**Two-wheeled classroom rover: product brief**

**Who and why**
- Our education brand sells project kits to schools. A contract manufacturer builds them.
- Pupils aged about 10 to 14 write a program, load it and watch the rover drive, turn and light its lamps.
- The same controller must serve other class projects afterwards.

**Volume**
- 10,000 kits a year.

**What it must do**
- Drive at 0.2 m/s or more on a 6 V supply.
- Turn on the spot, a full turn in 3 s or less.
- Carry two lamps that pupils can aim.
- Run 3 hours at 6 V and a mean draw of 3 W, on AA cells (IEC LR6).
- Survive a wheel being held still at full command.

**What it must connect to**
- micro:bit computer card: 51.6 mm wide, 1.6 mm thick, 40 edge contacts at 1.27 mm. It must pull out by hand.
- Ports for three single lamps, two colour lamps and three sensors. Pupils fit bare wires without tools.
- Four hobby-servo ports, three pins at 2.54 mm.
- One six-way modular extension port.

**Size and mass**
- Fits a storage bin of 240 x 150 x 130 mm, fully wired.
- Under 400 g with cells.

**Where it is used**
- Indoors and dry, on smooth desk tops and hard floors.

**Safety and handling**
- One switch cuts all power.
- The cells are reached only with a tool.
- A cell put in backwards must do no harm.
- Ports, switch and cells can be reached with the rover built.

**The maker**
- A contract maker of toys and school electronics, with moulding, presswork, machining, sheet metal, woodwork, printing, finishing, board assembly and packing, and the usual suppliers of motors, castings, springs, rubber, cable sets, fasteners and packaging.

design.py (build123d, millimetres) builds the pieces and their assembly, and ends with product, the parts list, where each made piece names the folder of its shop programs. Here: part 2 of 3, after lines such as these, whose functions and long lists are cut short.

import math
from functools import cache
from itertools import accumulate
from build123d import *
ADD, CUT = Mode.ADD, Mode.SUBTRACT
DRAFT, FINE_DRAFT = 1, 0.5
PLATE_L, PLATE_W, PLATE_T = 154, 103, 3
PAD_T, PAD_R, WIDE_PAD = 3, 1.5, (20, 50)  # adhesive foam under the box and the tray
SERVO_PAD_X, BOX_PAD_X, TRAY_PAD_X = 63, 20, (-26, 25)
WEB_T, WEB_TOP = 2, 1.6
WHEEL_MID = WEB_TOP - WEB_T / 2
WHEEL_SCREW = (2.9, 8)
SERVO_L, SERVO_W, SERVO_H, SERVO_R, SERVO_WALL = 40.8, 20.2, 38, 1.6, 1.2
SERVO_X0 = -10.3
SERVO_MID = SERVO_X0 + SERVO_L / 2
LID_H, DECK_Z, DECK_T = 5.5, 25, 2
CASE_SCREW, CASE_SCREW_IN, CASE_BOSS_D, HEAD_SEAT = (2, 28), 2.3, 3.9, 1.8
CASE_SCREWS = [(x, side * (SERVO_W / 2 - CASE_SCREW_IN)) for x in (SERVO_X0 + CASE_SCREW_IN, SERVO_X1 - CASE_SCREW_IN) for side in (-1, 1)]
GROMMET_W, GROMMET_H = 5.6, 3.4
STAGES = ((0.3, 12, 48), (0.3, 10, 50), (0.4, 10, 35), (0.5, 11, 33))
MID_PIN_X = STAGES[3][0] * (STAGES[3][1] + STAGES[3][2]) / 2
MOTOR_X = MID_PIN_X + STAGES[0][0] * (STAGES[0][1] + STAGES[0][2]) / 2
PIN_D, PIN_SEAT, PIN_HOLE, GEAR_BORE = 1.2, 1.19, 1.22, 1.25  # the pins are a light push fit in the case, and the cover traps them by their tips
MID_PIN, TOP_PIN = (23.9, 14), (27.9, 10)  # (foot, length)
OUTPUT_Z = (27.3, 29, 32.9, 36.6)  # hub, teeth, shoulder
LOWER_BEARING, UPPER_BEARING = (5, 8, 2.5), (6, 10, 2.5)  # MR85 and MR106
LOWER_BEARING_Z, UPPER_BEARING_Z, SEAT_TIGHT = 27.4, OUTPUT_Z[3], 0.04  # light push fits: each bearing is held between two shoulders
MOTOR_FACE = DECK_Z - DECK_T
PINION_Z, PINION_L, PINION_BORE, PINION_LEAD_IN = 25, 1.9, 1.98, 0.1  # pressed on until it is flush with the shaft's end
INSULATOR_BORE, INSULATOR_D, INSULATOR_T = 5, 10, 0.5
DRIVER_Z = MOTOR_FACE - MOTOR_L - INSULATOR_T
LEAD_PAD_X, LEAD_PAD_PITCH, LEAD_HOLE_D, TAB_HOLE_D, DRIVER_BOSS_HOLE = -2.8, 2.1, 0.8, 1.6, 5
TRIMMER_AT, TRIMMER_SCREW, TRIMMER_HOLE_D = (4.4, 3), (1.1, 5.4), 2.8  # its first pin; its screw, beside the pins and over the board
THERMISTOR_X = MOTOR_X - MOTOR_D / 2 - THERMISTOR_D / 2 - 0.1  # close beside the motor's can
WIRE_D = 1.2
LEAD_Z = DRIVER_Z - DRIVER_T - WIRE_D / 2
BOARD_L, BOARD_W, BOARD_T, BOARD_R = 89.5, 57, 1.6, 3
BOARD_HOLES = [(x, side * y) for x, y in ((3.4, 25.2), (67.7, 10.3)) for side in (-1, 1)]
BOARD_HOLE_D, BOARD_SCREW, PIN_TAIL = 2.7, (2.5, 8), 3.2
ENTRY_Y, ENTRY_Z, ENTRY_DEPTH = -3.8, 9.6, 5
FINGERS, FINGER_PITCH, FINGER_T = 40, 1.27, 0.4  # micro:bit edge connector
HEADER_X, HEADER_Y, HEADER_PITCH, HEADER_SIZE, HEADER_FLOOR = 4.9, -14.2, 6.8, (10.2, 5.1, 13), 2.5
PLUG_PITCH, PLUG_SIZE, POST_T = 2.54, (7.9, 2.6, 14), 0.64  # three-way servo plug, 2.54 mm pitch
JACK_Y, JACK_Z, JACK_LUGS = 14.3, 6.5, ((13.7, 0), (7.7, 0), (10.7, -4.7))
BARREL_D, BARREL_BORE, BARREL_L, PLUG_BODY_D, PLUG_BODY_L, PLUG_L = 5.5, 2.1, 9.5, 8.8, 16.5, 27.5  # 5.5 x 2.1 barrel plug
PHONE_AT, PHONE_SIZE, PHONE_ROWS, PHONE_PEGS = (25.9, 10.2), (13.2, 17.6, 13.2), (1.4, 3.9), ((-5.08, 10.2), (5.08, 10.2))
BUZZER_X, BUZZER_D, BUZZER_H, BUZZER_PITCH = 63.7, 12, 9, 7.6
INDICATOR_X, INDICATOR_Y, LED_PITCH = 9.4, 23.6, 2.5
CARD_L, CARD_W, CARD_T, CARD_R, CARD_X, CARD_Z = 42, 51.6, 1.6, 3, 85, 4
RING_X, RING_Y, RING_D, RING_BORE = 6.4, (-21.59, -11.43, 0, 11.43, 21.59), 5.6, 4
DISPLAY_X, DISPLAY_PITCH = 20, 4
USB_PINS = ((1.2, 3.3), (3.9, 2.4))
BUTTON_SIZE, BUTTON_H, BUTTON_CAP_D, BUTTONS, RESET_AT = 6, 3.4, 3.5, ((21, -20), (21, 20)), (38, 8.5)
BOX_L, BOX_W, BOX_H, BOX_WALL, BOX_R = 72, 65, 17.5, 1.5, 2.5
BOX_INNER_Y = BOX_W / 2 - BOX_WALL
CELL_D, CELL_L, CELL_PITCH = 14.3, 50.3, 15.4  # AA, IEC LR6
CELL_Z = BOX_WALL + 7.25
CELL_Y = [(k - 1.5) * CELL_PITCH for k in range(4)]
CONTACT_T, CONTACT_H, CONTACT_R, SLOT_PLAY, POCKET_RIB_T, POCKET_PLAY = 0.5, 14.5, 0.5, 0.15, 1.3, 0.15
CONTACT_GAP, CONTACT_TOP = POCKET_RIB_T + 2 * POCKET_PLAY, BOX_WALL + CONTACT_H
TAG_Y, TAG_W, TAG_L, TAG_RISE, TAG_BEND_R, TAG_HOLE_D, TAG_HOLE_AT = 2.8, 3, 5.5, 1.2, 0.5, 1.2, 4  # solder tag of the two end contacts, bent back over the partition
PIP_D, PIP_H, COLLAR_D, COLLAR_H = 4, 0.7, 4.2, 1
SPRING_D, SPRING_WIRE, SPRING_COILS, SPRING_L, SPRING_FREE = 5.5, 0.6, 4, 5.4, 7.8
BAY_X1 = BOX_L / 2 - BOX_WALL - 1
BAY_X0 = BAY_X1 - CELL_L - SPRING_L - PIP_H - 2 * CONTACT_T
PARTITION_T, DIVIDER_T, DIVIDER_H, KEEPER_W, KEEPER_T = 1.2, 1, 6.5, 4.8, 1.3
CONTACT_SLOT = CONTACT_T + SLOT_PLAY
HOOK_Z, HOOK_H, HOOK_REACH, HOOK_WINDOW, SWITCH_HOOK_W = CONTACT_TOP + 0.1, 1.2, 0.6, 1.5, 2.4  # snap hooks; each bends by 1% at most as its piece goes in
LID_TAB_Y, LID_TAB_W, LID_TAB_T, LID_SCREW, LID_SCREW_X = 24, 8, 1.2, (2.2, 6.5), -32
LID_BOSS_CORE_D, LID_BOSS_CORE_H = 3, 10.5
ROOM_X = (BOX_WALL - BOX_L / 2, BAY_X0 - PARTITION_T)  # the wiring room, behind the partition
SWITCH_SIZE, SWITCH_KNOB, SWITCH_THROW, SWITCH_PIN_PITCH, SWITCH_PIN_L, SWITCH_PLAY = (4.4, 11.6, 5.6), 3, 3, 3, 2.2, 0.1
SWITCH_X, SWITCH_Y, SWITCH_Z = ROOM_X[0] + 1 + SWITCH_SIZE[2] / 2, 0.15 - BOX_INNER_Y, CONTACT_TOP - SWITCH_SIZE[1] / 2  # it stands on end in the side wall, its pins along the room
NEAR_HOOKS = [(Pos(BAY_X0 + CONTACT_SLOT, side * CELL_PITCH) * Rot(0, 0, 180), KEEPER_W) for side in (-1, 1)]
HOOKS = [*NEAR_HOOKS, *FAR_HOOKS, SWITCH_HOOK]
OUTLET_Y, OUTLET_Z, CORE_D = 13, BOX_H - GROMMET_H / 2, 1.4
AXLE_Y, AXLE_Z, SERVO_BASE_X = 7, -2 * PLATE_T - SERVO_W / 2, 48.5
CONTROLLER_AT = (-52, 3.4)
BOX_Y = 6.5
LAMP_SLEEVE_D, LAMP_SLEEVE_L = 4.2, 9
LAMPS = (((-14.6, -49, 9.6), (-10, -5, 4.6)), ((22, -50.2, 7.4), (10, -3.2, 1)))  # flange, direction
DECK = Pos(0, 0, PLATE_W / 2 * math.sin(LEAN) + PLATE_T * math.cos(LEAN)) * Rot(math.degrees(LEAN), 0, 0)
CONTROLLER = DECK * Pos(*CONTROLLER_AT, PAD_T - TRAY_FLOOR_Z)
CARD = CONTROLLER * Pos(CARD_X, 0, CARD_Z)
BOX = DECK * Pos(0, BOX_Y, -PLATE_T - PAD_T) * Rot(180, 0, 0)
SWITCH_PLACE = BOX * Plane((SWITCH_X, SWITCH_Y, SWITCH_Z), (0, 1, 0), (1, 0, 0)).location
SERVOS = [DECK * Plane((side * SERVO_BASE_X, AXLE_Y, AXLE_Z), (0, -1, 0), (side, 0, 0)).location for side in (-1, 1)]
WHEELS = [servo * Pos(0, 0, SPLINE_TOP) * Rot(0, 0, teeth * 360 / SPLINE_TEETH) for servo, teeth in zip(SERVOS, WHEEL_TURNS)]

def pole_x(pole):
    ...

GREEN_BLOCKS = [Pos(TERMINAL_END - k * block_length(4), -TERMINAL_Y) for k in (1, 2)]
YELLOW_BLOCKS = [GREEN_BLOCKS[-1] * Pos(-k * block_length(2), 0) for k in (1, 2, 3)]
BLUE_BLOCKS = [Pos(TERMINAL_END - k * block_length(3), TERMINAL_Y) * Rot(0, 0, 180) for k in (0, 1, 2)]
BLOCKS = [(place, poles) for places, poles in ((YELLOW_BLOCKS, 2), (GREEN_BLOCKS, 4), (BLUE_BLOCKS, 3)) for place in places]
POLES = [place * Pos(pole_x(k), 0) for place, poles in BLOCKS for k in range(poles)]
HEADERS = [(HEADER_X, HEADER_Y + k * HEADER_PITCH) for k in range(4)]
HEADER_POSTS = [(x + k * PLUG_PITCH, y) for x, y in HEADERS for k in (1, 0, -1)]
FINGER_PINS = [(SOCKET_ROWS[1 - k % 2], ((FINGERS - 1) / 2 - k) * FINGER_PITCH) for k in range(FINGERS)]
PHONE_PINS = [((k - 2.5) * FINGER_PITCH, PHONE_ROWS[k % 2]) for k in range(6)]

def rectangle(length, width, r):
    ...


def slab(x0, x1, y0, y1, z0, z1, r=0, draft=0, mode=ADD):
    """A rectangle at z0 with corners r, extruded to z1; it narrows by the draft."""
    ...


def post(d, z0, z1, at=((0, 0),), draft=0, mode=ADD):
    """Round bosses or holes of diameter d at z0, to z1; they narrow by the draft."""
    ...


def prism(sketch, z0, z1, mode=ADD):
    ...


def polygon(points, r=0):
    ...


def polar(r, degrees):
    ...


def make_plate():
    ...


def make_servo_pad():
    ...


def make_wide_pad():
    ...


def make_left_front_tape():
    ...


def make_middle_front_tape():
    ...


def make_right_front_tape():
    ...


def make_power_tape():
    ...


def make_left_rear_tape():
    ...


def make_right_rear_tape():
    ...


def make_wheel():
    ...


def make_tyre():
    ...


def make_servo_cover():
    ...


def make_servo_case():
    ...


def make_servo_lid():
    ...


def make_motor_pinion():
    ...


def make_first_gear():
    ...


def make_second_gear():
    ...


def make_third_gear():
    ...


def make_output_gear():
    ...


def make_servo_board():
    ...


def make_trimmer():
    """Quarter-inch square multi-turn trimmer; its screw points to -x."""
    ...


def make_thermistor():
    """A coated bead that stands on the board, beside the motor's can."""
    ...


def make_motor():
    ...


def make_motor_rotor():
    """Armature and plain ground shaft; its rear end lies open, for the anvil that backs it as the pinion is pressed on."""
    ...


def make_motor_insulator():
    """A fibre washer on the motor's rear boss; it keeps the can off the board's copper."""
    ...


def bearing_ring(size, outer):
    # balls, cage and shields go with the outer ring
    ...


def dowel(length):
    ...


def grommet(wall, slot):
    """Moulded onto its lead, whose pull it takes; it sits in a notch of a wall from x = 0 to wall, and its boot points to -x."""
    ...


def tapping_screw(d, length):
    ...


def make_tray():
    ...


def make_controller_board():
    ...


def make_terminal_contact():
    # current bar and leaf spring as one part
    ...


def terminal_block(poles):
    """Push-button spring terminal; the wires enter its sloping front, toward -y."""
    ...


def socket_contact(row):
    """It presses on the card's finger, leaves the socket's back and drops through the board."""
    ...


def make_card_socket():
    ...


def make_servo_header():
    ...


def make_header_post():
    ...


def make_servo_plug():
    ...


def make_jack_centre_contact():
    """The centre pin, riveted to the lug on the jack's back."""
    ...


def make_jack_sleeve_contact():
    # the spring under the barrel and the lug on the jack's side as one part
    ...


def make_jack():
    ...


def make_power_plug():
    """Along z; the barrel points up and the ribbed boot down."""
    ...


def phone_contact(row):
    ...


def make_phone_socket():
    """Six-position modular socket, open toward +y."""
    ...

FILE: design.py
def make_buzzer():
    with BuildPart() as buzzer:
        post(BUZZER_D, 0, BUZZER_H)
        fillet(buzzer.edges().group_by(Axis.Z)[-1], 0.4)
        post(2.2, BUZZER_H, BUZZER_H - 2, mode=CUT)
        post(0.6, 0, -PIN_TAIL, [(side * BUZZER_PITCH / 2, 0) for side in (-1, 1)])
    return buzzer.part


def led(d, height):
    with BuildPart() as lamp:
        post(d, 1, height)
        fillet(lamp.edges().group_by(Axis.Z)[-1], d / 2 - 0.15)
        post(d + 0.8, 0, 1)
        for x in (-LED_PITCH / 2, LED_PITCH / 2):
            slab(x - 0.25, x + 0.25, -0.25, 0.25, 0, -4)
    return lamp.part


def make_lamp_sleeve():
    with BuildPart() as sleeve:
        post(LAMP_SLEEVE_D, 0, -LAMP_SLEEVE_L, draft=1.5)
        slab(-LED_PITCH / 2 - 0.25, LED_PITCH / 2 + 0.25, -0.25, 0.25, 0, -4, mode=CUT)
        slab(-WIRE_D - 0.2, WIRE_D + 0.2, -WIRE_D / 2 - 0.1, WIRE_D / 2 + 0.1, -3, -LAMP_SLEEVE_L, 0.6, mode=CUT)
    return sleeve.part


def usb_tabs(edge, mode):
    """The USB shell's four pins, which reach through the card."""
    post(0.9, -0.2, CARD_T, [(edge - back, side * y) for back, y in USB_PINS for side in (-1, 1)], mode=mode)


def make_card():
    with BuildPart() as card:
        prism(Pos(CARD_L / 2, 0) * rectangle(CARD_L, CARD_W, CARD_R), 0, CARD_T)
        post(RING_D, 0, CARD_T, [(RING_X, y) for y in RING_Y], mode=CUT)
        post(1, 0, CARD_T, [(x, math.copysign(CARD_W / 2 - 1.5, y)) for x, y in BUTTONS], mode=CUT)
        usb_tabs(CARD_L, CUT)
        # processor, USB chip, accelerometer and compass
        for x, y, size in ((27, -17, 6), (27, 15, 5), (13, -19, 2), (18, -19, 2)):
            slab(x - size / 2, x + size / 2, y - size / 2, y + size / 2, 0, -0.9)
    return card.part


def make_card_ring():
    with BuildPart() as ring:
        post(RING_D, 0, CARD_T)
        post(RING_BORE, 0, CARD_T, mode=CUT)
    return ring.part


def make_card_led():
    with BuildPart() as lamp:
        slab(-0.9, 0.9, -0.4, 0.4, 0, 0.6)
    return lamp.part


def make_button_frame():
    with BuildPart() as frame:
        prism(rectangle(BUTTON_SIZE, BUTTON_SIZE, 0.3), 0, BUTTON_H)
        post(1, BUTTON_H, BUTTON_H + 0.3, [polar(3, 45 + 90 * k) for k in range(4)])
        for y in (-2.2, 2.2):
            slab(-4.3, 4.3, y - 0.35, y + 0.35, 0, 0.4)
        post(BUTTON_CAP_D, BUTTON_H, BUTTON_H - 1, mode=CUT)
        post(BUTTON_CAP_D + 1, BUTTON_H - 0.4, BUTTON_H - 1, mode=CUT)
    return frame.part


def make_button_cap():
    with BuildPart() as cap:
        post(BUTTON_CAP_D + 1, BUTTON_H - 1, BUTTON_H - 0.4)
        post(BUTTON_CAP_D, BUTTON_H - 0.4, BUTTON_H + 0.9)
        fillet(cap.edges().group_by(Axis.Z)[-1], 0.3)
    return cap.part


def make_card_usb():
    with BuildPart() as socket:
        extrude(Plane.YZ.offset(-4.6) * polygon([(-3.75, 0), (-3.75, -1.6), (-2.8, -2.5), (2.8, -2.5), (3.75, -1.6), (3.75, 0)]), 5.4, dir=(1, 0, 0))
        extrude(Plane.YZ.offset(-3) * polygon([(-3.45, -0.3), (-3.45, -1.5), (-2.7, -2.2), (2.7, -2.2), (3.45, -1.5), (3.45, -0.3)]), 4, dir=(1, 0, 0), mode=CUT)
        usb_tabs(0, ADD)
    return socket.part


def make_card_battery_socket():
    with BuildPart() as socket:
        slab(-7, -1, -3.9, 3.9, 0, -5.4)
        slab(-6, -1, -2.4, 2.4, -1, -4.6, mode=CUT)
    return socket.part


# ---------------------------------------------------------------- battery box

def tab_slots(beyond, mode):
    for y in (-LID_TAB_Y, LID_TAB_Y):
        slab(BOX_L / 2 - BOX_WALL - 0.15, BOX_L / 2 + beyond, y - LID_TAB_W / 2 - 0.2, y + LID_TAB_W / 2 + 0.2, BOX_H - LID_TAB_T - 0.2, BOX_H, mode=mode)


def box_notches(mode):
    """For the switch's knob and for the grommet."""
    knob, low = SWITCH_KNOB / 2 + 0.4, SWITCH_Z - (SWITCH_KNOB + SWITCH_THROW) / 2 - 0.4
    slab(SWITCH_X - knob, SWITCH_X + knob, -BOX_W / 2 - 2, SWITCH_Y + 0.5, BOX_H, low, draft=FINE_DRAFT, mode=mode)
    slab(-BOX_L / 2 - 2, ROOM_X[0] + 0.6, OUTLET_Y - GROMMET_W / 2, OUTLET_Y + GROMMET_W / 2, BOX_H, BOX_H - GROMMET_H, draft=FINE_DRAFT, mode=mode)


def boss_core(mode):
    """The lid screw's boss is cored from outside, up to its pilot hole."""
    post(LID_BOSS_CORE_D, 0, LID_BOSS_CORE_H, [(LID_SCREW_X, 0)], DRAFT, mode)


def hook_pins(top, mode):
    """The windows in the floor through which the hooks' undersides are moulded."""
    for place, width in HOOKS:
        with Locations(place):
            add(hook_steel(width, top), mode=mode)


def hook_steel(width, top, back=KEEPER_T / 2):
    with BuildPart() as steel:
        slab(-back, HOOK_WINDOW, -width / 2, width / 2, 0, top, draft=FINE_DRAFT)
    return steel.part


def hook(width, rib):
    """An arm that rises from the floor, with a barb toward +x and a ramp above it; rib: it also stands between two contacts."""
    lean, top = HOOK_Z * math.tan(math.radians(FINE_DRAFT)), HOOK_Z + HOOK_H
    section = [(-KEEPER_T - lean, 0), (-lean, 0), (0, HOOK_Z), (HOOK_REACH, HOOK_Z), (HOOK_REACH, HOOK_Z + 0.2), (0, top), (-KEEPER_T + lean / 2, top)]
    with BuildPart() as arm:
        extrude(Plane.XZ * polygon(section), width, both=True)
        if rib:
            slab(-KEEPER_T / 2, HOOK_REACH, -POCKET_RIB_T / 2, POCKET_RIB_T / 2, HOOK_Z, 0, draft=FINE_DRAFT)
        add(hook_steel(width, top, 2 * KEEPER_T), mode=Mode.INTERSECT)
    return arm.part


def make_battery_box():
    x, y, inner_y, wall_x = BOX_L / 2, BOX_W / 2, BOX_INNER_Y, ROOM_X[1]
    deep, wide, high = SWITCH_SIZE
    with BuildPart() as box:
        slab(-x, x, -y, y, BOX_H, 0, BOX_R, FINE_DRAFT)
        fillet(box.edges().group_by(Axis.Z)[0], 1)
        slab(BOX_WALL - x, x - BOX_WALL, -inner_y, inner_y, BOX_H, BOX_WALL, BOX_R - BOX_WALL, FINE_DRAFT, CUT)
        # the end wall stands as high as the lid, whose tabs hook into it
        slab(x - BOX_WALL, x, BOX_R - y, y - BOX_R, BOX_H, BOX_H + BOX_WALL)
        tab_slots(1, CUT)
        # the partition is open behind the hooks, and low under the solder tags
        inner, outer = (CELL_PITCH + side * (KEEPER_W / 2 + 0.8) for side in (-1, 1))
        for y0, y1 in ((-inner_y - 0.6, -outer), (-inner, inner), (outer, inner_y + 0.6)):
            slab(wall_x - 0.15, BAY_X0, y0, y1, BOX_WALL, BOX_H if y0 == -inner else CONTACT_TOP, draft=FINE_DRAFT)
        # buttresses behind the partition and ribs on the far wall take the springs' thrust
        for rib, length in ((0, wall_x - LID_SCREW_X - 2), *((cell_y, 2.5) for cell_y in CELL_Y[1:])):
            slab(wall_x - length, wall_x + 0.3, rib - PARTITION_T / 2, rib + PARTITION_T / 2, BOX_WALL, CELL_Z + 1.5, draft=FINE_DRAFT)
        for cell_y in CELL_Y:
            slab(BAY_X1, x - BOX_WALL / 2, cell_y - KEEPER_T / 2, cell_y + KEEPER_T / 2, BOX_WALL, CONTACT_TOP, draft=FINE_DRAFT)
        for k in (-1, 0, 1):
            clear = CONTACT_SLOT + (KEEPER_T + 1.2 if k else 0.3)
            slab(BAY_X0 + clear, BAY_X1 - clear, k * CELL_PITCH - DIVIDER_T / 2, k * CELL_PITCH + DIVIDER_T / 2, BOX_WALL, DIVIDER_H, draft=FINE_DRAFT)
        # Each contact has a pocket of its own: a full-height rib at each edge, keepers before it, and a hook over its top.
        # Keepers and hooks stand proud of the pips, so that a reversed cell makes no contact.
        for end, way, wall, ribs in ((BAY_X0, 1, wall_x, (-2, 2)), (BAY_X1, -1, x - 0.4, (-2, 0, 2))):
            back = end + way * CONTACT_SLOT
            for k in (-2, 0, 2):
                y0, y1 = (max(min(k * CELL_PITCH + side * KEEPER_W / 2, inner_y + 0.5), -inner_y - 0.5) for side in (-1, 1))
                slab(back, back + way * KEEPER_T, y0, y1, BOX_WALL, CONTACT_TOP if k in ribs else DIVIDER_H, draft=FINE_DRAFT)
                if k in ribs:
                    slab(wall + way * 0.6, back + way * 0.6, k * CELL_PITCH - POCKET_RIB_T / 2, k * CELL_PITCH + POCKET_RIB_T / 2, BOX_WALL, CONTACT_TOP, draft=FINE_DRAFT)
        hook_pins(BOX_WALL, CUT)
        for place, width in HOOKS:
            with Locations(place):
                add(hook(width, (place, width) in NEAR_HOOKS))
        # the switch stands on a rib, between a cheek and its hook, before two back stops
        middle, stop = SWITCH_Y + deep / 2, SWITCH_Y + deep + SWITCH_PLAY
        slab(ROOM_X[0] - 0.6, SWITCH_X + 0.3, middle - 0.6, middle + 0.6, BOX_WALL, CONTACT_TOP - wide, draft=FINE_DRAFT)
        slab(ROOM_X[0] - 0.6, SWITCH_X - high / 2 - SWITCH_PLAY, middle - 0.6, middle + 0.6, BOX_WALL, CONTACT_TOP, draft=FINE_DRAFT)
        for wall, side in zip(ROOM_X, (-1, 1)):
            slab(SWITCH_X + side * (high / 2 - 1.2), wall + side * 0.6, stop, stop + KEEPER_T, BOX_WALL, CONTACT_TOP, draft=FINE_DRAFT)
        box_notches(CUT)
        post(5.4, BOX_WALL, BOX_H, [(LID_SCREW_X, 0)], DRAFT)
        slab(-x + 0.8, LID_SCREW_X, -2, 2, BOX_WALL, BOX_H, draft=FINE_DRAFT)
        post(0.8 * LID_SCREW[0] + 0.05, BOX_H, LID_BOSS_CORE_H, [(LID_SCREW_X, 0)], FINE_DRAFT, CUT)
        boss_core(CUT)
    return box.part


def make_battery_lid():
    x, y = BOX_L / 2, BOX_W / 2
    with BuildPart() as lid:
        slab(-x, x, -y, y, 0, BOX_WALL, BOX_R)
        fillet(lid.edges().group_by(Axis.Z)[-1], 0.6)
        slab(x - BOX_WALL - 0.1, x, -y, y, 0, BOX_WALL, mode=CUT)
        for side in (-1, 1):
            slab(BAY_X0 + 3, BAY_X1 - 3, side * (BOX_INNER_Y - 0.15), side * (BOX_INNER_Y - 1.15), 0, -1.2)
            slab(x - BOX_WALL - 2.5, x - 0.1, side * LID_TAB_Y - LID_TAB_W / 2, side * LID_TAB_Y + LID_TAB_W / 2, 0, -LID_TAB_T)
        # ribs that keep the cells down
        for rib in (BAY_X0 + 16, BAY_X1 - 16):
            slab(rib - 0.5, rib + 0.5, 1 - BOX_INNER_Y, BOX_INNER_Y - 1, 0, CELL_Z + 7.35 - BOX_H)
        # a rib over the switch takes the finger's push
        slab(SWITCH_X - 1.5, SWITCH_X + 1.5, SWITCH_Y + 1.5, SWITCH_Y + 2.5, 0, HOOK_Z - BOX_H)
        post(LID_SCREW[0] + 0.3, 0, BOX_WALL, [(LID_SCREW_X, 0)], mode=CUT)
    return lid.part


def contact_length(poles):
    return len(poles) * CELL_PITCH - CONTACT_GAP


def contact_places(poles):
    return [(k - (len(poles) - 1) / 2) * CELL_PITCH for k in range(len(poles))]


def contact(poles):
    """A plate with a pip for each + pole and a collar for each - pole's spring; they rise to +z. An end contact has a solder tag, which is bent to -z."""
    edge, top = -CONTACT_H / 2, -CONTACT_H / 2 - TAG_RISE
    with BuildPart() as plate:
        prism(rectangle(contact_length(poles), CONTACT_H, CONTACT_R), 0, CONTACT_T)
        if len(poles) == 1:
            with BuildSketch(Plane.YZ.offset(-TAG_Y)) as section:
                Polygon((edge, 0), (edge, CONTACT_T), (top, CONTACT_T), (top, -TAG_L), (top + CONTACT_T, -TAG_L), (top + CONTACT_T, 0), align=None)
                for corner, r in (((top, CONTACT_T), TAG_BEND_R + CONTACT_T), ((top + CONTACT_T, 0), TAG_BEND_R)):
                    fillet(section.vertices().sort_by_distance(corner)[0], r)
            extrude(amount=TAG_W / 2, both=True)
            with Locations(Pos(-TAG_Y, top, -TAG_HOLE_AT) * Rot(90, 0, 0)):
                Cylinder(TAG_HOLE_D / 2, 2 * CONTACT_T, mode=CUT)
        for x, pole in zip(contact_places(poles), poles):
            if pole == "+":
                post(PIP_D + 2 * PIP_H, CONTACT_T, CONTACT_T + PIP_H, [(x, 0)], 45)
                post(PIP_D + 2 * PIP_H, 0, PIP_H, [(x, 0)], 45, CUT)
            else:
                post(COLLAR_D, CONTACT_T, CONTACT_T + COLLAR_H, [(x, 0)])
                post(COLLAR_D - CONTACT_T, 0, CONTACT_T + COLLAR_H, [(x, 0)], mode=CUT)
    return plate.part


def make_link_contact():
    return contact("+-")


def make_plus_contact():
    return contact("+")


def make_minus_contact():
    return contact("-")


def make_cell_spring():
    with BuildPart() as spring:
        post(SPRING_D, 0, SPRING_L)
        post(SPRING_D - 2 * SPRING_WIRE, 0, SPRING_L, mode=CUT)
    return spring.part


def make_cell():
    with BuildPart() as cell:
        post(CELL_D, 0, CELL_L - 1.2)
        chamfer(cell.edges().filter_by(GeomType.CIRCLE), 0.4)
        post(5.1, CELL_L - 1.2, CELL_L)
    return cell.part


def make_switch():
    """Its face is at x = 0 and its three pins point to +x."""
    deep, wide, high = SWITCH_SIZE
    with BuildPart() as switch:
        slab(0, deep, -wide / 2, wide / 2, -high / 2, high / 2)
        slab(0, 2, -(SWITCH_KNOB + SWITCH_THROW) / 2, (SWITCH_KNOB + SWITCH_THROW) / 2, -SWITCH_KNOB / 2 - 0.05, SWITCH_KNOB / 2 + 0.05, mode=CUT)
        for k in (-1, 0, 1):
            slab(deep, deep + SWITCH_PIN_L, k * SWITCH_PIN_PITCH - 0.2, k * SWITCH_PIN_PITCH + 0.2, -0.7, 0.7)
    return switch.part


def make_switch_knob():
    with BuildPart() as knob:
        slab(-4.5, 1.95, -SWITCH_KNOB / 2, SWITCH_KNOB / 2, -SWITCH_KNOB / 2, SWITCH_KNOB / 2)
    return knob.part


# ---------------------------------------------------------------- wiring

def spot(frame, point):
    return (frame * Pos(*point)).position


def way(frame, direction):
    return (spot(frame, direction) - frame.position).normalized()


def gate(frame, point, direction, across):
    """A place where a lead's heading and the row of its cores are fixed."""
    return spot(frame, point), way(frame, direction), way(frame, across)


def stations(start, between, end, twist, step):
    """(point, heading, across) along a smooth run from gate to gate; twist: the lay of a twisted pair, mm a turn."""
    points = [start[0], *(spot(DECK, p) for p in between), end[0]]
    path = Edge.make_spline(points, [start[1], end[1]], parameters=[0, *accumulate((b - a).length for a, b in zip(points, points[1:]))], scale=False)
    count, across, run = math.ceil(path.length / step), start[2], []
    for k in range(count + 1):
        heading = path.tangent_at(k / count)
        across = (across - heading * across.dot(heading)).normalized()
        run.append((path.position_at(k / count), heading, across))
    roll = math.atan2(across.cross(end[2]).dot(heading), across.dot(end[2])) + (2 * math.pi * round(path.length / twist) if twist else 0)
    return [(p, h, a * math.cos(roll * k / count) + h.cross(a) * math.sin(roll * k / count)) for k, (p, h, a) in enumerate(run)]


def cores(route, d, finishes, first, last, twist=0, step=5):
    """One cable a core. route: gates, with lists of points on the plate between them; first, last: each core's own (point, heading) at its ends."""
    run = [route[0]]
    for k in range(0, len(route) - 1, 2):
        run += stations(*route[k:k + 3], twist, step)[1:]
    cables = []
    for k, finish in enumerate(finishes):
        line = [p + across * d * (k - (len(finishes) - 1) / 2) for p, _, across in run]
        headings = [run[0][1], *((c - a).normalized() for a, c in zip(line, line[2:])), run[-1][1]]
        cables.append(cable(d, finish, [*first[k], *zip(line, headings), *last[k]]))
    return cables


def cable(d, finish, points):
    return {"d": d, "finish": finish, "through": [["chassis", [round(v, 2) for v in p], [round(v, 3) for v in h]] for p, h in points]}


def ends(frame, *points):
    return [(spot(frame, p), way(frame, h)) for p, h in points]


def servo_lead(servo, header, route):
    plug, out, down = CONTROLLER * Pos(*header, HEADER_FLOOR + PLUG_SIZE[2]), (-1, 0, 0), (0, 0, -1)
    first = [ends(servo, ((LEAD_PAD_X, k * LEAD_PAD_PITCH, LEAD_Z), out), ((SERVO_X0 + 2.3, k * WIRE_D, LEAD_Z), out)) for k in (-1, 0, 1)]
    last = [ends(plug, ((k * PLUG_PITCH, 0, -1), down), ((k * PLUG_PITCH, 0, -6.4), down)) for k in (-1, 0, 1)]
    route = [gate(servo, (SERVO_X0 - 5, 0, LEAD_Z), out, (0, 1, 0)), *route, gate(plug, (0, 0, 5), down, (1, 0, 0))]
    return cores(route, WIRE_D, ("black plastic", "#8c2a30 plastic", "white plastic"), first, last)


def lamp_lead(block, lamp, colour, between):
    block, d, slant, bend = CONTROLLER * block, 1.1, math.sqrt(0.5), 4.3
    apex_y, apex_z = ENTRY_Y - bend * slant, ENTRY_Z + bend * (1 - slant)
    first = [ends(block, ((x, ENTRY_Y + ENTRY_DEPTH * slant, ENTRY_Z - ENTRY_DEPTH * slant), (0, -1, 1)), ((x, ENTRY_Y, ENTRY_Z), (0, -1, 1)),
                  ((x, apex_y, apex_z), (0, -1, 0)), ((x, apex_y - bend, apex_z - bend), (0, 0, -1))) for x in map(pole_x, (0, 1))]
    last = [ends(lamp, ((side * (d / 2 + 0.2), 0, -4), (0, 0, 1))) for side in (-1, 1)]
    route = [gate(block, (pole_x(0.5), apex_y - bend - 0.3, 0.5), (0, -0.1, -1), (1, 0, 0)), between, gate(lamp, (0, 0, -LAMP_SLEEVE_L - 0.5), (0, 0, 1), (1, 0, 0))]
    return cores(route, d, ("black plastic", colour), first, last, twist=45, step=3)


def power_lead():
    out, along, back = (-1, 0, 0), (0, 1, 0), (0, -1, 0)
    pin_y, tag_x, under_tag = SWITCH_Y + SWITCH_SIZE[0] + SWITCH_PIN_L, BAY_X0 - TAG_HOLE_AT, CONTACT_TOP + TAG_RISE - CONTACT_T - CORE_D / 2
    lane, inner = ROOM_X[1] - 1.2, ROOM_X[0] + 0.9
    plus_y, minus_y, flat = OUTLET_Y - CORE_D / 2, OUTLET_Y + CORE_D / 2, CORE_D / 2 + 0.1
    plus = ends(BOX, ((SWITCH_X, pin_y, SWITCH_Z), along), ((lane, -10, SWITCH_Z + 2), (0, 1, 0.2)), ((lane, 0, SWITCH_Z + 4), (0, 1, 0.2)),
                ((lane, plus_y - (lane - inner), OUTLET_Z), along), ((inner, plus_y, OUTLET_Z), out))
    minus = ends(BOX, ((tag_x, CELL_Y[-1] + TAG_Y, under_tag), back), ((tag_x, minus_y + tag_x - inner, OUTLET_Z), back), ((inner, minus_y, OUTLET_Z), out))
    last = [ends(POWER_PLUG, ((side * CORE_D / 2, 0, -PLUG_BODY_L - 0.1), (0, 0, 1))) for side in (-1, 1)]
    route = [
        gate(BOX, (-BOX_L / 2 - 4.5, OUTLET_Y, OUTLET_Z), out, (0, 1, 0)),
        [(-45, -11.5, -21), (-45.5, -21, -17.5), (-49.5, -29, -13), (-58, -33, -9.5), (-70, -35, -9), (-80, -33, -7), (-84.5, -25, -3.5), (-85, -14.5, 0), (-80.5, -6, 1.8), (-72, -3.7, 1.4)],
        gate(DECK, (-62.6, -10.2, flat), (10, -3.4, 0), (3.4, 10, 0)),
        [],
        gate(DECK, (-49.5, -14.6, flat), (10, -3.4, 0), (3.4, 10, 0)),
        [(-42.5, -19.5, 1.4), (-42.5, -27, 1.5), (-49, -31, 2.5), (-56.5, -29.5, 5.5), (-64, -23.5, 10), (-73, -14.5, 14.5), (-81.5, -2.5, 20.5), (-86, 8, 27), (-85.6, 14.8, 30.3)],
        gate(POWER_PLUG, (0, 0, -PLUG_L - 0.3), (0, 0, 1), (1, 0, 0)),
    ]
    # from the plus tag to the switch's lowest pin, in a loop long enough to strip and solder outside the box
    low, turn_x = SWITCH_Z - SWITCH_PIN_PITCH, ROOM_X[0] + 2
    link = cable(CORE_D, "red plastic", ends(BOX, ((tag_x, CELL_Y[0] + TAG_Y, under_tag), along), ((turn_x, -11, under_tag), along),
                                             ((turn_x, -6.6, (under_tag + low) / 2), (0, 0, -1)), ((turn_x, -11, low), back), ((SWITCH_X, pin_y, low), back)))
    return [link, *cores(route, CORE_D, ("black plastic", "black plastic"), [plus, minus], last, step=4)]


LAMP_PLACES = [DECK * Plane(at, z_dir=direction).location for at, direction in LAMPS]
POWER_PLUG = CONTROLLER * Plane((-0.6, JACK_Y, JACK_Z), (0, 0, 1), (1, 0, 0)).location
LOW, HIGH, FLAT = 1.25, 3.9, WIRE_D / 2 + 0.1  # heights of the wires under the tape
LEFT_ROUTE = [
    [(-56, 35, -15), (-63, 48, -13), (-72, 59, -13), (-83, 72, -15), (-92, 81.5, -14), (-97, 85.5, -8), (-95.5, 82.5, -1), (-88.5, 75.5, 4), (-78, 67, 4.5), (-66.5, 58.7, 2.5)],
    gate(DECK, (-49.6, 47.2, FLAT), (10, -9.5, 0), (9.5, 10, 0)),
    [],
    gate(DECK, (-40.6, 38.7, FLAT), (10, -9.5, 0), (9.5, 10, 0)),
    [(-35, 36.6, 3.5), (-30, 38.5, 13.5), (-26, 42, 26), (-24, 43, 37.5), (-24.5, 38.5, 44), (-28.5, 25, 45.5), (-32, 11, 48), (-36, 1.5, 52), (-42, -3.4, 52.5)],
]
RIGHT_ROUTE = [
    [(56.5, 30, -15.5), (67, 36, -13.5), (80, 40.5, -11), (87, 47.5, -11), (88.8, 55.3, -13), (84.5, 63.2, -14), (72, 68.3, -12), (51.5, 71.5, -8), (35, 68.7, -5), (24, 61.5, -0.5)],
    gate(DECK, (14.8, 53.4, FLAT), (-10, -10.5, 0), (-10.5, 10, 0)),
    [],
    gate(DECK, (5, 43.1, FLAT), (-10, -10.5, 0), (-10.5, 10, 0)),
    [(-1.5, 41.8, 5.5), (-10.7, 48, 17.5), (-21.6, 53.3, 31), (-32.8, 52.6, 42.5), (-41, 47, 47.3), (-45.5, 36.8, 50), (-46, 21.6, 51), (-46.5, 4, 54.5), (-47, -6.5, 53.3)],
]
RED_LOOPS = [
    (-28, -31, 9), (-34, -32.5, 5), (-44, -32, 4), (-51, -36.5, 3), (-48, -43, 2), (-38, -44, 1.4), (-28, -43, LOW), (-17, -43, LOW), (-5, -45.5, LOW), (4, -47.3, LOW),
    (10.3, -46.3, 1.6), (12.4, -41.3, 2.6), (7.5, -37.3, HIGH), (-4, -37.7, HIGH), (-17, -38, HIGH), (-28, -38, HIGH), (-37, -34, 8), (-48, -31.5, 11), (-56, -35, 13),
    (-58, -42, 12), (-52, -48, 8), (-41, -48, 4), (-29, -45.5, 1.4), (-18, -45.5, LOW), (-11, -45.3, 1.4), (-7.2, -40.5, 1.6), (-11, -35.7, 1.4), (-19, -35.8, LOW), (-28, -36.2, 1.4),
    (-37, -36, 4.5), (-46, -38, 9), (-53, -44, 11), (-53.5, -51, 12), (-47, -54, 11), (-38, -49.5, 7), (-29, -44, HIGH), (-17, -43, HIGH), (-5, -43.3, HIGH), (4.5, -44.8, HIGH),
]
GREEN_LOOPS = [
    (-14.8, -31.3, 8.5), (-10.5, -34.3, 3.6), (-4, -35.5, 1.4), (5, -35.5, LOW), (15, -34.5, LOW), (32, -34.3, 1.4), (41, -30.5, 2.5), (50, -24.5, 4), (59, -25.5, 4), (62.5, -32.5, 4),
    (58, -40.5, 3), (47, -44, 1.6), (33, -43.3, LOW), (15, -43, LOW), (4, -43, LOW), (-6, -46.5, 1.6), (-12.5, -47.6, 2.4), (-15, -42.7, 3), (-10.5, -38.2, 2), (-4, -38, LOW), (5, -38, LOW),
    (15, -36.8, 3.2), (32, -36, 3.7), (41, -31, 6), (49, -27.3, 7), (55, -32, 6), (51, -38.6, 4.5), (41, -39.5, 2.5), (32, -39, LOW), (15, -39, LOW), (5, -40.5, LOW), (-5, -40.5, LOW),
    (-11.8, -41.6, 1.4), (-14.2, -46.6, 1.6), (-9.8, -50.5, 1.6), (-4, -48.2, 1.4), (5, -45.5, LOW), (15, -42.7, 3), (32, -42.3, 3.5), (40, -46.5, 2.2), (49, -48, 1.6), (57, -44, 1.6),
    (58.5, -35.5, 1.6), (52, -29.5, 1.6), (42, -32.5, 3), (32, -38.8, 3.7), (15, -39.5, 3.7), (6.5, -40.5, 3), (0, -42, 3.4),
]

if __name__ == "__main__":
    on_board = CONTROLLER * Pos(0, 0, -BOARD_T)
    phone = CONTROLLER * Pos(*PHONE_AT)
    motors = [servo * Pos(MOTOR_X, 0, MOTOR_FACE) for servo in SERVOS]
    buttons = [*(CARD * Pos(x, y, CARD_T) for x, y in BUTTONS), CARD * Pos(*RESET_AT) * Rot(180, 0, 0)]
    near, far = (lambda y, x=x, to=to: BOX * Plane((x, y, CELL_Z), (0, -1, 0), (to, 0, 0)).location for x, to in ((BAY_X0, 1), (BAY_X1, -1)))
    minus_ends = [(near if k % 2 else far)(y) * Pos(0, 0, CONTACT_T) for k, y in enumerate(CELL_Y)]
    servo_pad, wide_pad, wheel, tyre = make_servo_pad(), make_wide_pad(), make_wheel(), make_tyre()
    cover, case, lid, driver = make_servo_cover(), make_servo_case(), make_servo_lid(), make_servo_board()
    motor, rotor, pinion, insulator, trimmer, thermistor = make_motor(), make_motor_rotor(), make_motor_pinion(), make_motor_insulator(), make_trimmer(), make_thermistor()
    gear1, gear2, gear3, output = make_first_gear(), make_second_gear(), make_third_gear(), make_output_gear()
    lower_inner, lower_outer, upper_inner, upper_outer = (bearing_ring(size, outer) for size in (LOWER_BEARING, UPPER_BEARING) for outer in (False, True))
    mid_pin, top_pin, servo_grommet = dowel(MID_PIN[1]), dowel(TOP_PIN[1]), grommet(SERVO_WALL, (3 * WIRE_D, WIRE_D))
    case_screw, wheel_screw, board_screw = (tapping_screw(*size) for size in (CASE_SCREW, WHEEL_SCREW, BOARD_SCREW))
    yellow, green, blue, clip = terminal_block(2), terminal_block(4), terminal_block(3), make_terminal_contact()
    header, header_post, plug, indicator, lamp, sleeve = make_servo_header(), make_header_post(), make_servo_plug(), led(3, 5.16), led(5, 8.6), make_lamp_sleeve()
    long_finger, short_finger, long_wire, short_wire = socket_contact(0), socket_contact(1), phone_contact(0), phone_contact(1)
    ring, dot, button, cap = make_card_ring(), make_card_led(), make_button_frame(), make_button_cap()
    link, spring, cell = make_link_contact(), make_cell_spring(), make_cell()
    assembly = Compound(children=[
        DECK * Pos(0, 0, -PLATE_T) * make_plate(),  # Plate-1
        *[DECK * Pos(side * SERVO_PAD_X, AXLE_Y - SERVO_MID, -2 * PLATE_T) * servo_pad for side in (-1, 1)],  # Servo pad
        *[DECK * Pos(side * BOX_PAD_X, BOX_Y, -PLATE_T - PAD_T) * wide_pad for side in (-1, 1)],  # Wide pad
        *[DECK * Pos(x, CONTROLLER_AT[1]) * wide_pad for x in TRAY_PAD_X],  # Wide pad
        *[place * wheel for place in WHEELS],  # Wheel
        *[place * Pos(0, 0, WHEEL_MID) * tyre for place in WHEELS],  # Tyre
        *[place * Pos(0, 0, WEB_TOP) * wheel_screw for place in WHEELS],  # Wheel screw
        *[servo * cover for servo in SERVOS],  # Servo cover
        *[servo * case for servo in SERVOS],  # Servo case
        *[servo * lid for servo in SERVOS],  # Servo lid
        *[servo * Pos(x, y, HEAD_SEAT) * Rot(180, 0, 0) * case_screw for servo in SERVOS for x, y in CASE_SCREWS],  # Case screw
        *[servo * Pos(0, 0, DRIVER_Z) * Rot(180, 0, 0) * driver for servo in SERVOS],  # Servo board
        *[servo * Pos(TRIMMER_AT[0], -TRIMMER_AT[1], DRIVER_Z) * trimmer for servo in SERVOS],  # Trimmer
        *[servo * Pos(THERMISTOR_X, 0, DRIVER_Z) * thermistor for servo in SERVOS],  # Thermistor
        *[servo * Pos(SERVO_X0, 0, LID_H - GROMMET_H / 2) * servo_grommet for servo in SERVOS],  # Servo grommet
        *[servo * Pos(MOTOR_X, 0, DRIVER_Z) * insulator for servo in SERVOS],  # Motor insulator
        *[place * motor for place in motors],  # Motor
        *[place * rotor for place in motors],  # Motor rotor
        *[servo * Pos(MOTOR_X, 0, PINION_Z) * pinion for servo in SERVOS],  # Motor pinion
        *[servo * Pos(MID_PIN_X, 0) * gear1 for servo in SERVOS],  # First gear
        *[servo * Pos(MOTOR_X, 0) * gear2 for servo in SERVOS],  # Second gear
        *[servo * Pos(MID_PIN_X, 0) * gear3 for servo in SERVOS],  # Third gear
        *[servo * output for servo in SERVOS],  # Output gear
        *[servo * Pos(MID_PIN_X, 0, MID_PIN[0]) * mid_pin for servo in SERVOS],  # Long gear pin
        *[servo * Pos(MOTOR_X, 0, TOP_PIN[0]) * top_pin for servo in SERVOS],  # Short gear pin
        *[servo * Pos(0, 0, LOWER_BEARING_Z) * lower_inner for servo in SERVOS],  # Lower bearing inner ring
        *[servo * Pos(0, 0, LOWER_BEARING_Z) * lower_outer for servo in SERVOS],  # Lower bearing outer ring
        *[servo * Pos(0, 0, UPPER_BEARING_Z) * upper_inner for servo in SERVOS],  # Upper bearing inner ring
        *[servo * Pos(0, 0, UPPER_BEARING_Z) * upper_outer for servo in SERVOS],  # Upper bearing outer ring
        CONTROLLER * make_tray(),  # Tray-1
        on_board * make_controller_board(),  # Controller board-1
        *[CONTROLLER * Pos(x, y) * board_screw for x, y in BOARD_HOLES],  # Board screw
        *[CONTROLLER * place * yellow for place in YELLOW_BLOCKS],  # Lamp terminal
        *[CONTROLLER * place * green for place in GREEN_BLOCKS],  # Colour lamp terminal
        *[CONTROLLER * place * blue for place in BLUE_BLOCKS],  # Sensor terminal
        *[CONTROLLER * place * clip for place in POLES],  # Terminal contact
        *[CONTROLLER * Pos(x, y) * header for x, y in HEADERS],  # Servo header
        *[CONTROLLER * Pos(x, y) * header_post for x, y in HEADER_POSTS],  # Header post
        *[CONTROLLER * Pos(x, y, HEADER_FLOOR) * plug for x, y in HEADERS[:2]],  # Servo plug
        CONTROLLER * Pos(0, JACK_Y) * make_jack(),  # Power jack-1
        CONTROLLER * Pos(0, JACK_Y) * make_jack_centre_contact(),  # Jack centre contact-1
        CONTROLLER * Pos(0, JACK_Y) * make_jack_sleeve_contact(),  # Jack sleeve contact-1
        POWER_PLUG * make_power_plug(),  # Power plug-1
        phone * make_phone_socket(),  # Extension socket-1
        *[phone * Pos(x, 0) * long_wire for x, _ in PHONE_PINS[::2]],  # Long extension contact
        *[phone * Pos(x, 0) * short_wire for x, _ in PHONE_PINS[1::2]],  # Short extension contact

        CONTROLLER * Pos(BUZZER_X, 0) * make_buzzer(),  # Buzzer-1
        CONTROLLER * Pos(INDICATOR_X, -INDICATOR_Y) * indicator,  # Status LED-1
        CONTROLLER * Pos(INDICATOR_X, INDICATOR_Y) * indicator,  # Power LED-1
        CONTROLLER * make_card_socket(),  # Card socket-1
        *[CONTROLLER * Pos(0, y) * short_finger for _, y in FINGER_PINS[::2]],  # Short socket contact
        *[CONTROLLER * Pos(0, y) * long_finger for _, y in FINGER_PINS[1::2]],  # Long socket contact
        CARD * make_card(),  # Card-1
        *[CARD * Pos(RING_X, y) * ring for y in RING_Y],  # Card ring
        *[CARD * Pos(DISPLAY_X, 0, CARD_T) * place * dot for place in GridLocations(DISPLAY_PITCH, DISPLAY_PITCH, 5, 5)],  # Card LED
        *[place * button for place in buttons],  # Card button
        *[place * cap for place in buttons],  # Card button cap
        CARD * Pos(CARD_L, 0) * make_card_usb(),  # Card USB socket-1
        CARD * Pos(CARD_L, 18.5) * make_card_battery_socket(),  # Card battery socket-1
        BOX * make_battery_box(),  # Battery box-1
        BOX * Pos(0, 0, BOX_H) * make_battery_lid(),  # Battery lid-1
        BOX * Pos(LID_SCREW_X, 0, BOX_H + BOX_WALL) * tapping_screw(*LID_SCREW),  # Lid screw-1
        *[place * link for place in (far(-CELL_PITCH), near(0), far(CELL_PITCH))],  # Link contact
        near(CELL_Y[0]) * make_plus_contact(),  # Plus contact-1
        near(CELL_Y[-1]) * make_minus_contact(),  # Minus contact-1
        *[place * spring for place in minus_ends],  # Cell spring
        *[place * Pos(0, 0, SPRING_L) * cell for place in minus_ends],  # Cell
        SWITCH_PLACE * make_switch(),  # Switch-1
        SWITCH_PLACE * Pos(0, -SWITCH_THROW / 2) * make_switch_knob(),  # Switch knob-1
        BOX * Pos(-BOX_L / 2, OUTLET_Y, OUTLET_Z) * grommet(BOX_WALL, (2 * CORE_D, CORE_D)),  # Box grommet-1
        *[place * lamp for place in LAMP_PLACES],  # Lamp
        *[place * sleeve for place in LAMP_PLACES],  # Lamp sleeve
        DECK * make_left_front_tape(),  # Left front tape-1
        DECK * make_middle_front_tape(),  # Middle front tape-1
        DECK * make_right_front_tape(),  # Right front tape-1
        DECK * make_power_tape(),  # Power lead tape-1
        DECK * make_left_rear_tape(),  # Left rear tape-1
        DECK * make_right_rear_tape(),  # Right rear tape-1
    ])

    def copies(name, first, last=None):
        return [f"{name}-{k}" for k in range(first, (last or first) + 1)]

    def made(folder, material, finish):
        return {"folder": folder, "material": material, "finish": finish}

    def bought(name, finish, material, grams=None, **more):
        return {"bought": name, "finish": finish, "material": material, **({"grams": grams} if grams else {}), **more}

    def put(names, frame=None, direction=(0, 0, 1), travel=25):
        return {"put": [names] if isinstance(names, str) else names, **({"from": way(frame, direction), "travel": travel} if frame else {})}

    DOWN = (0, 0, -1)
    SIDES = ((1, "left"), (2, "right"))
    TAPES = ("Left front tape", "Middle front tape", "Right front tape", "Power lead tape", "Left rear tape", "Right rear tape")
    # The train from the wheel inward: body, its place, its piece, the piece that it meshes with, stage
    TRAIN = (("third gear", MID_PIN_X, "Third gear", "Output gear", 3), ("second gear", MOTOR_X, "Second gear", "Third gear", 2),
             ("first gear", MID_PIN_X, "First gear", "Second gear", 1), ("rotor", MOTOR_X, "Motor pinion", "First gear", 0))
    MOTOR = "brushed DC motor 17 x 17, 6 V, 12500 rpm, 1 A and 2.7 mN m at stall, plain 2 mm shaft, plastic end cap"
    TERMINAL, HEADER = "push-button spring terminal block, 3.5 mm pitch, 6 A", "shrouded 3-pin header, 2.54 mm pitch, 3 A"
    JACK, PHONE, SOCKET = "PCB barrel socket 5.5 x 2.1, 3 A", "6P6C modular socket", "40-way right-angle card edge socket, 1.27 mm pitch"
    COMPUTER, SWITCH = "micro:bit v1 computer card 3.3 V", "slide switch SPDT 6 V 3 A"
    block_names = [*copies("Lamp terminal", 1, 3), *copies("Colour lamp terminal", 1, 2), *copies("Sensor terminal", 1, 3)]
    first_poles = [1 + sum(poles for _, poles in BLOCKS[:k]) for k in range(len(BLOCKS))]
    terminals = [[name, *copies("Terminal contact", first, first + poles - 1)] for name, first, (_, poles) in zip(block_names, first_poles, BLOCKS)]
    headers = [[f"Servo header-{k}", *copies("Header post", 3 * k - 2, 3 * k)] for k in (1, 2, 3, 4)]
    extension = ["Extension socket-1", *copies("Long extension contact", 1, 3), *copies("Short extension contact", 1, 3)]
    socket = ["Card socket-1", *copies("Long socket contact", 1, FINGERS // 2), *copies("Short socket contact", 1, FINGERS // 2)]
    card = ["Card-1", *copies("Card ring", 1, 5), *copies("Card LED", 1, 25), *copies("Card button", 1, 3), *copies("Card button cap", 1, 3), "Card USB socket-1", "Card battery socket-1"]
    jack = ["Power jack-1", "Jack centre contact-1", "Jack sleeve contact-1"]
    loose_parts = ["Buzzer-1", "Status LED-1", "Power LED-1"]
    spring_seats = ["Link contact-1", "Link contact-2", "Link contact-3", "Minus contact-1"]

    def servo_steps(n, side):
        servo = SERVOS[n - 1]
        return [
            {"group": f"{side} pinion", "steps": [put([f"Motor-{n}", f"Motor rotor-{n}"]), put(f"Motor pinion-{n}", servo)]},
            {"group": f"{side} motor", "steps": [put(f"Servo board-{n}"), put(f"Trimmer-{n}", servo), put(f"Thermistor-{n}", servo), put(f"Motor insulator-{n}", servo), put(f"@{side} pinion", servo)]},
            {"group": f"{side} lid", "steps": [put(f"Servo lid-{n}"), put(f"Servo grommet-{n}", servo)]},
            {"group": f"{side} wheel", "steps": [put(f"Wheel-{n}"), put(f"Tyre-{n}", servo)]},
            {"group": f"{side} servo", "steps": [
                put(f"Servo case-{n}"), put(f"@{side} motor", servo, DOWN, 30), put([f"Long gear pin-{n}", f"Short gear pin-{n}"], servo),
                put(f"First gear-{n}", servo), put(f"Second gear-{n}", servo), put([f"Lower bearing inner ring-{n}", f"Lower bearing outer ring-{n}"], servo),
                put(f"Output gear-{n}", servo), put(f"Third gear-{n}", servo), put([f"Upper bearing inner ring-{n}", f"Upper bearing outer ring-{n}"], servo),
                put(f"Servo cover-{n}", servo), put(f"@{side} lid", servo, DOWN), put(copies("Case screw", 4 * n - 3, 4 * n), servo, DOWN, 35)]},
        ]

    product = {
        "name": "Two-wheeled classroom rover",
        "yearly": 10000,  # kits a year
        "pieces": {
            "Plate": made("plate", "plywood", "#ddd8c6 wood"),
            "Servo pad": made("servo_pad", "plywood", "#ddd8c6 wood"),
            "Wide pad": made("wide_pad", "foam", "dark grey foam"),
            "Wheel": made("wheel", "ABS", "#f09a1c plastic"),
            "Tyre": made("tyre", "silicone", "#e9dfd6 rubber"),
            "Wheel screw": {"bought": "TAPPING {}x{}".format(*WHEEL_SCREW)},
            "Servo cover": made("servo_cover", "PBT-GF30", "black plastic"),
            "Servo case": made("servo_case", "PBT-GF30", "black plastic"),
            "Servo lid": made("servo_lid", "PBT-GF30", "black plastic"),
            "Case screw": {"bought": "TAPPING {}x{}".format(*CASE_SCREW)},
            "Servo board": made("servo_board", "FR4", "green plastic"),
            "Trimmer": bought("side-adjust trimmer 3266Z, 5 k, 12 turns", "#2456b0 plastic", "PBT", 0.4),
            "Thermistor": bought("NTC thermistor 10 k, silicone-coated 2.4 mm bead", "black plastic", "silicone", 0.1),
            "Servo grommet": bought("strain-relief grommet, moulded on a flat 3-core lead", "black rubber", "rubber"),
            "Motor": bought(MOTOR, "zinc steel", "steel", 11),
            "Motor rotor": bought(MOTOR, "steel", "steel", 5),
            "Motor insulator": bought(f"insulating fibre washer {INSULATOR_BORE} x {INSULATOR_D} x {INSULATOR_T}", "#9c3b2e plastic", "phenolic laminate"),
            "Motor pinion": made("motor_pinion", "brass C360", "brass"),
            "First gear": made("first_gear", "acetal (POM)", "white plastic"),
            "Second gear": made("second_gear", "PA6", "white plastic"),
            "Third gear": made("third_gear", "acetal (POM)", "white plastic"),
            "Output gear": made("output_gear", "PA6-GF30", "white plastic"),
            "Long gear pin": bought(f"hardened needle roller {PIN_D} x {MID_PIN[1]}, 60 HRC", "steel", "bearing steel 100Cr6"),
            "Short gear pin": bought(f"hardened needle roller {PIN_D} x {TOP_PIN[1]}, 60 HRC", "steel", "bearing steel 100Cr6"),
            "Lower bearing inner ring": bought("ball bearing MR85 5x8x2.5", "steel", "steel", 0.15),
            "Lower bearing outer ring": bought("ball bearing MR85 5x8x2.5", "steel", "steel", 0.25),
            "Upper bearing inner ring": bought("ball bearing MR106 6x10x2.5", "steel", "steel", 0.25),
            "Upper bearing outer ring": bought("ball bearing MR106 6x10x2.5", "steel", "steel", 0.35),
            "Tray": made("tray", "ABS", "#1f8fc9 plastic"),
            "Controller board": made("controller_board", "FR4", "black plastic"),
            "Board screw": {"bought": "TAPPING {}x{}".format(*BOARD_SCREW)},
            "Lamp terminal": bought(TERMINAL, "#e6d84e plastic", "PA6", 1.1),
            "Colour lamp terminal": bought(TERMINAL, "#4f9474 plastic", "PA6", 2),
            "Sensor terminal": bought(TERMINAL, "#1f4fc4 plastic", "PA6", 1.5),
            "Terminal contact": bought(TERMINAL, "tin", "brass"),
            "Servo header": bought(HEADER, "black plastic", "PA6", 0.5),
            "Header post": bought(HEADER, "brass", "brass"),
            "Servo plug": bought("3-way servo plug, 2.54 mm pitch, 3 A", "black plastic", "PA6", 0.5),
            "Power jack": bought(JACK, "black plastic", "PBT", 1.1),
            "Jack centre contact": bought(JACK, "nickel", "brass"),
            "Jack sleeve contact": bought(JACK, "tin", "phosphor bronze"),
            "Power plug": bought("moulded barrel plug 5.5 x 2.1, 3 A", "black plastic", "PVC", 3.5),
            "Extension socket": bought(PHONE, "#2a2b2e plastic", "PBT", 2.2),
            "Long extension contact": bought(PHONE, "nickel", "phosphor bronze"),
            "Short extension contact": bought(PHONE, "nickel", "phosphor bronze"),
            "Buzzer": bought("magnetic buzzer 12 mm, 3 V 30 mA", "#2a2b2e plastic", "PBT", 2),
            "Status LED": {"bought": "LED 3", "finish": "#2fa860 plastic"},
            "Power LED": {"bought": "LED 3", "finish": "#d9a21b plastic"},
            "Card socket": bought(SOCKET, "#2a2b2e plastic", "PBT", 9),
            "Long socket contact": bought(SOCKET, "tin", "phosphor bronze"),
            "Short socket contact": bought(SOCKET, "tin", "phosphor bronze"),
            "Card": bought(COMPUTER, "#1c2128 plastic", "FR4", 6),
            "Card ring": bought(COMPUTER, "gold", "copper", 0.02),
            "Card LED": bought(COMPUTER, "white plastic", "PC"),
            "Card button": bought(COMPUTER, "nickel", "steel", 0.25),
            "Card button cap": bought(COMPUTER, "black plastic", "PA6"),
            "Card USB socket": bought(COMPUTER, "nickel", "steel", 0.4),
            "Card battery socket": bought(COMPUTER, "white plastic", "PA6", 0.4),
            "Battery box": made("battery_box", "ABS", "black plastic"),
            "Battery lid": made("battery_lid", "ABS", "black plastic"),
            "Lid screw": {"bought": "TAPPING {}x{}".format(*LID_SCREW)},
            "Link contact": made("link_contact", "brass C260", "nickel"),
            "Plus contact": made("plus_contact", "brass C260", "nickel"),
            "Minus contact": made("minus_contact", "brass C260", "nickel"),
            "Cell spring": made("cell_spring", "spring steel", "nickel"),
            "Cell": {"bought": "CELL AA", "grams": 23},
            "Switch": bought(SWITCH, "nickel", "steel", 0.8),
            "Switch knob": bought(SWITCH, "black plastic", "acetal (POM)", 0.1),
            "Box grommet": bought("strain-relief grommet, moulded on a flat twin lead", "black rubber", "rubber"),
            "Lamp": {"bought": "LED 5", "finish": "clear"},
            "Lamp sleeve": bought("heat-shrink sleeve 4.8 mm", "black rubber", "rubber"),
            **{name: bought("adhesive cloth tape 0.3 mm, from the roll", "#8f99a8 plastic", "fabric") for name in TAPES},
        },
        "bodies": {
            "chassis": ["Plate-1"],
            **{f"{side} wheel": [f"{name}-{n}" for name in ("Wheel", "Tyre", "Wheel screw", "Output gear", "Lower bearing outer ring", "Upper bearing inner ring")] for n, side in SIDES},
            **{f"{side} {body}": [f"{piece}-{n}", *[f"Motor rotor-{n}"] * (body == "rotor")] for n, side in SIDES for body, _, piece, _, _ in TRAIN},
            "switch knob": ["Switch knob-1"],
        },
        "joins": [
            # The tyre is stretched on and the lamp's sleeve shrunk on; each lamp hangs by its legs on its taped wires
            *[[f"{a}-{n}", f"{b}-{n}", how] for n, _ in SIDES for a, b, how in (
                ("Tyre", "Wheel", "press"), ("Motor pinion", "Motor rotor", "press"), ("Motor", "Servo case", "glue"), ("Motor", "Servo board", "solder"),
                ("Trimmer", "Servo board", "solder"), ("Thermistor", "Servo board", "solder"), ("Lower bearing inner ring", "Servo case", "press"), ("Upper bearing inner ring", "Output gear", "press"),
                ("Long gear pin", "Servo case", "press"), ("Short gear pin", "Servo case", "press"),
                ("Servo pad", "Servo case", "glue"), ("Servo pad", "Servo cover", "glue"), ("Lamp sleeve", "Lamp", "crimp"))],
            # Foam pads and tape stick by their own adhesive
            *[[name, "Plate-1", "glue"] for name in (*copies("Servo pad", 1, 2), *copies("Wide pad", 1, 4), *(f"{name}-1" for name in TAPES))],
            *[[name, "Battery box-1", "glue"] for name in copies("Wide pad", 1, 2)],
            *[[name, "Tray-1", "glue"] for name in copies("Wide pad", 3, 4)],
            *[[name, "Controller board-1", "solder"] for name in (*loose_parts, *(name for unit in (*terminals, *headers, extension, socket, jack) for name in unit[1:]))],
            *[[name, "Card-1", "solder"] for name in card[1:] if "cap" not in name and "ring" not in name],
            *[[f"Cell spring-{k + 1}", seat, "solder"] for k, seat in enumerate(spring_seats)],
            *[[name, "Battery box-1", "snap"] for name in (*spring_seats, "Plus contact-1", "Switch-1")],
            # The plugs and the card are gripped by their sockets' springs and pull out by hand
            *[[f"Servo plug-{n}", post_name, "press"] for n, _ in SIDES for post_name in headers[n - 1][1:]],
            ["Card-1", "Card socket-1", "press"],
            ["Power plug-1", "Power jack-1", "press"],
        ],
        "joints": [
            *[{"name": f"{side} {body}", "type": "hinge", "on": "chassis", "moves": f"{side} {body}", "at": spot(SERVOS[n - 1], (x, 0, OUTPUT_Z[2])), "axis": [1, 0, 0]}
              for n, side in SIDES for body, x, *_ in (("wheel", 0), *TRAIN)],
            {"name": "power switch", "type": "slide", "on": "chassis", "moves": "switch knob", "at": SWITCH_PLACE.position, "axis": way(SWITCH_PLACE, (0, 1, 0)),
             "range": [0, SWITCH_THROW], "holds_by": ["Switch knob-1", "Switch-1"]},  # 0 is on; the switch has its own detent
        ],
        "couples": [
            {"follows": f"{side} {body}", "drive": f"{side} {outer}", "ratio": -STAGES[stage][2] / STAGES[stage][1], "between": [f"{piece}-{n}", f"{mate}-{n}"]}
            for n, side in SIDES for outer, (body, _, piece, mate, stage) in zip(("wheel", *(row[0] for row in TRAIN)), TRAIN)],
        # 2.7 mN m x 210 x 0.63 efficiency at stall, which loads the last mesh's teeth with 60 MPa, and the rated torque with 17;
        # 12500 rpm / 210 = 59.5 rpm, or 0.23 m/s
        "drives": [{"joint": f"{side} wheel", "by": [f"Motor-{n}", f"Motor rotor-{n}"], "rated": 0.1, "peak": 0.35, "speed": 355} for n, side in SIDES],
        "rolls": {"along": [0, -1, 0], "wheels": [[f"{side} wheel", f"Tyre-{n}"] for n, side in SIDES]},
        # 6 V, 0.5 A running and 1.6 A with both servos stalled, which the cells' resistance limits: four AA cells, the slide switch, which stops everything,
        # the twin lead, the jack, a MOSFET that guards all three boards against a reversed supply, and a 2 A resettable fuse.
        # Servo rail, 5.8 V, up to 1 A a servo: header 1 and its flat lead feed the right servo's board, header 2 the left; each board's H-bridge is soldered to its motor.
        # Its two inputs are interlocked, and its shunt lets it cut off a stalled motor after 2 s (10 J, 2 K); its thermistor opens the bridge when the motor's can is too hot.
        # 3.3 V, 0.2 A: the controller's regulator feeds its processor, the card and its sensors, the buzzer and the sensor terminals.
        # A diode ahead of it keeps a card on its own USB supply from feeding the servo rail; a capacitor behind that diode bridges the servos' inrush.
        # Lamps, 5 to 7 mA each: the green pair runs from yellow terminal 1, the red pair from yellow terminal 2.
        "cables": [
            *power_lead(),
            *servo_lead(SERVOS[0], HEADERS[1], LEFT_ROUTE),
            *servo_lead(SERVOS[1], HEADERS[0], RIGHT_ROUTE),
            *lamp_lead(YELLOW_BLOCKS[0], LAMP_PLACES[0], "#1d4a3e plastic", GREEN_LOOPS),
            *lamp_lead(YELLOW_BLOCKS[1], LAMP_PLACES[1], "#a03c3c plastic", RED_LOOPS),
        ],
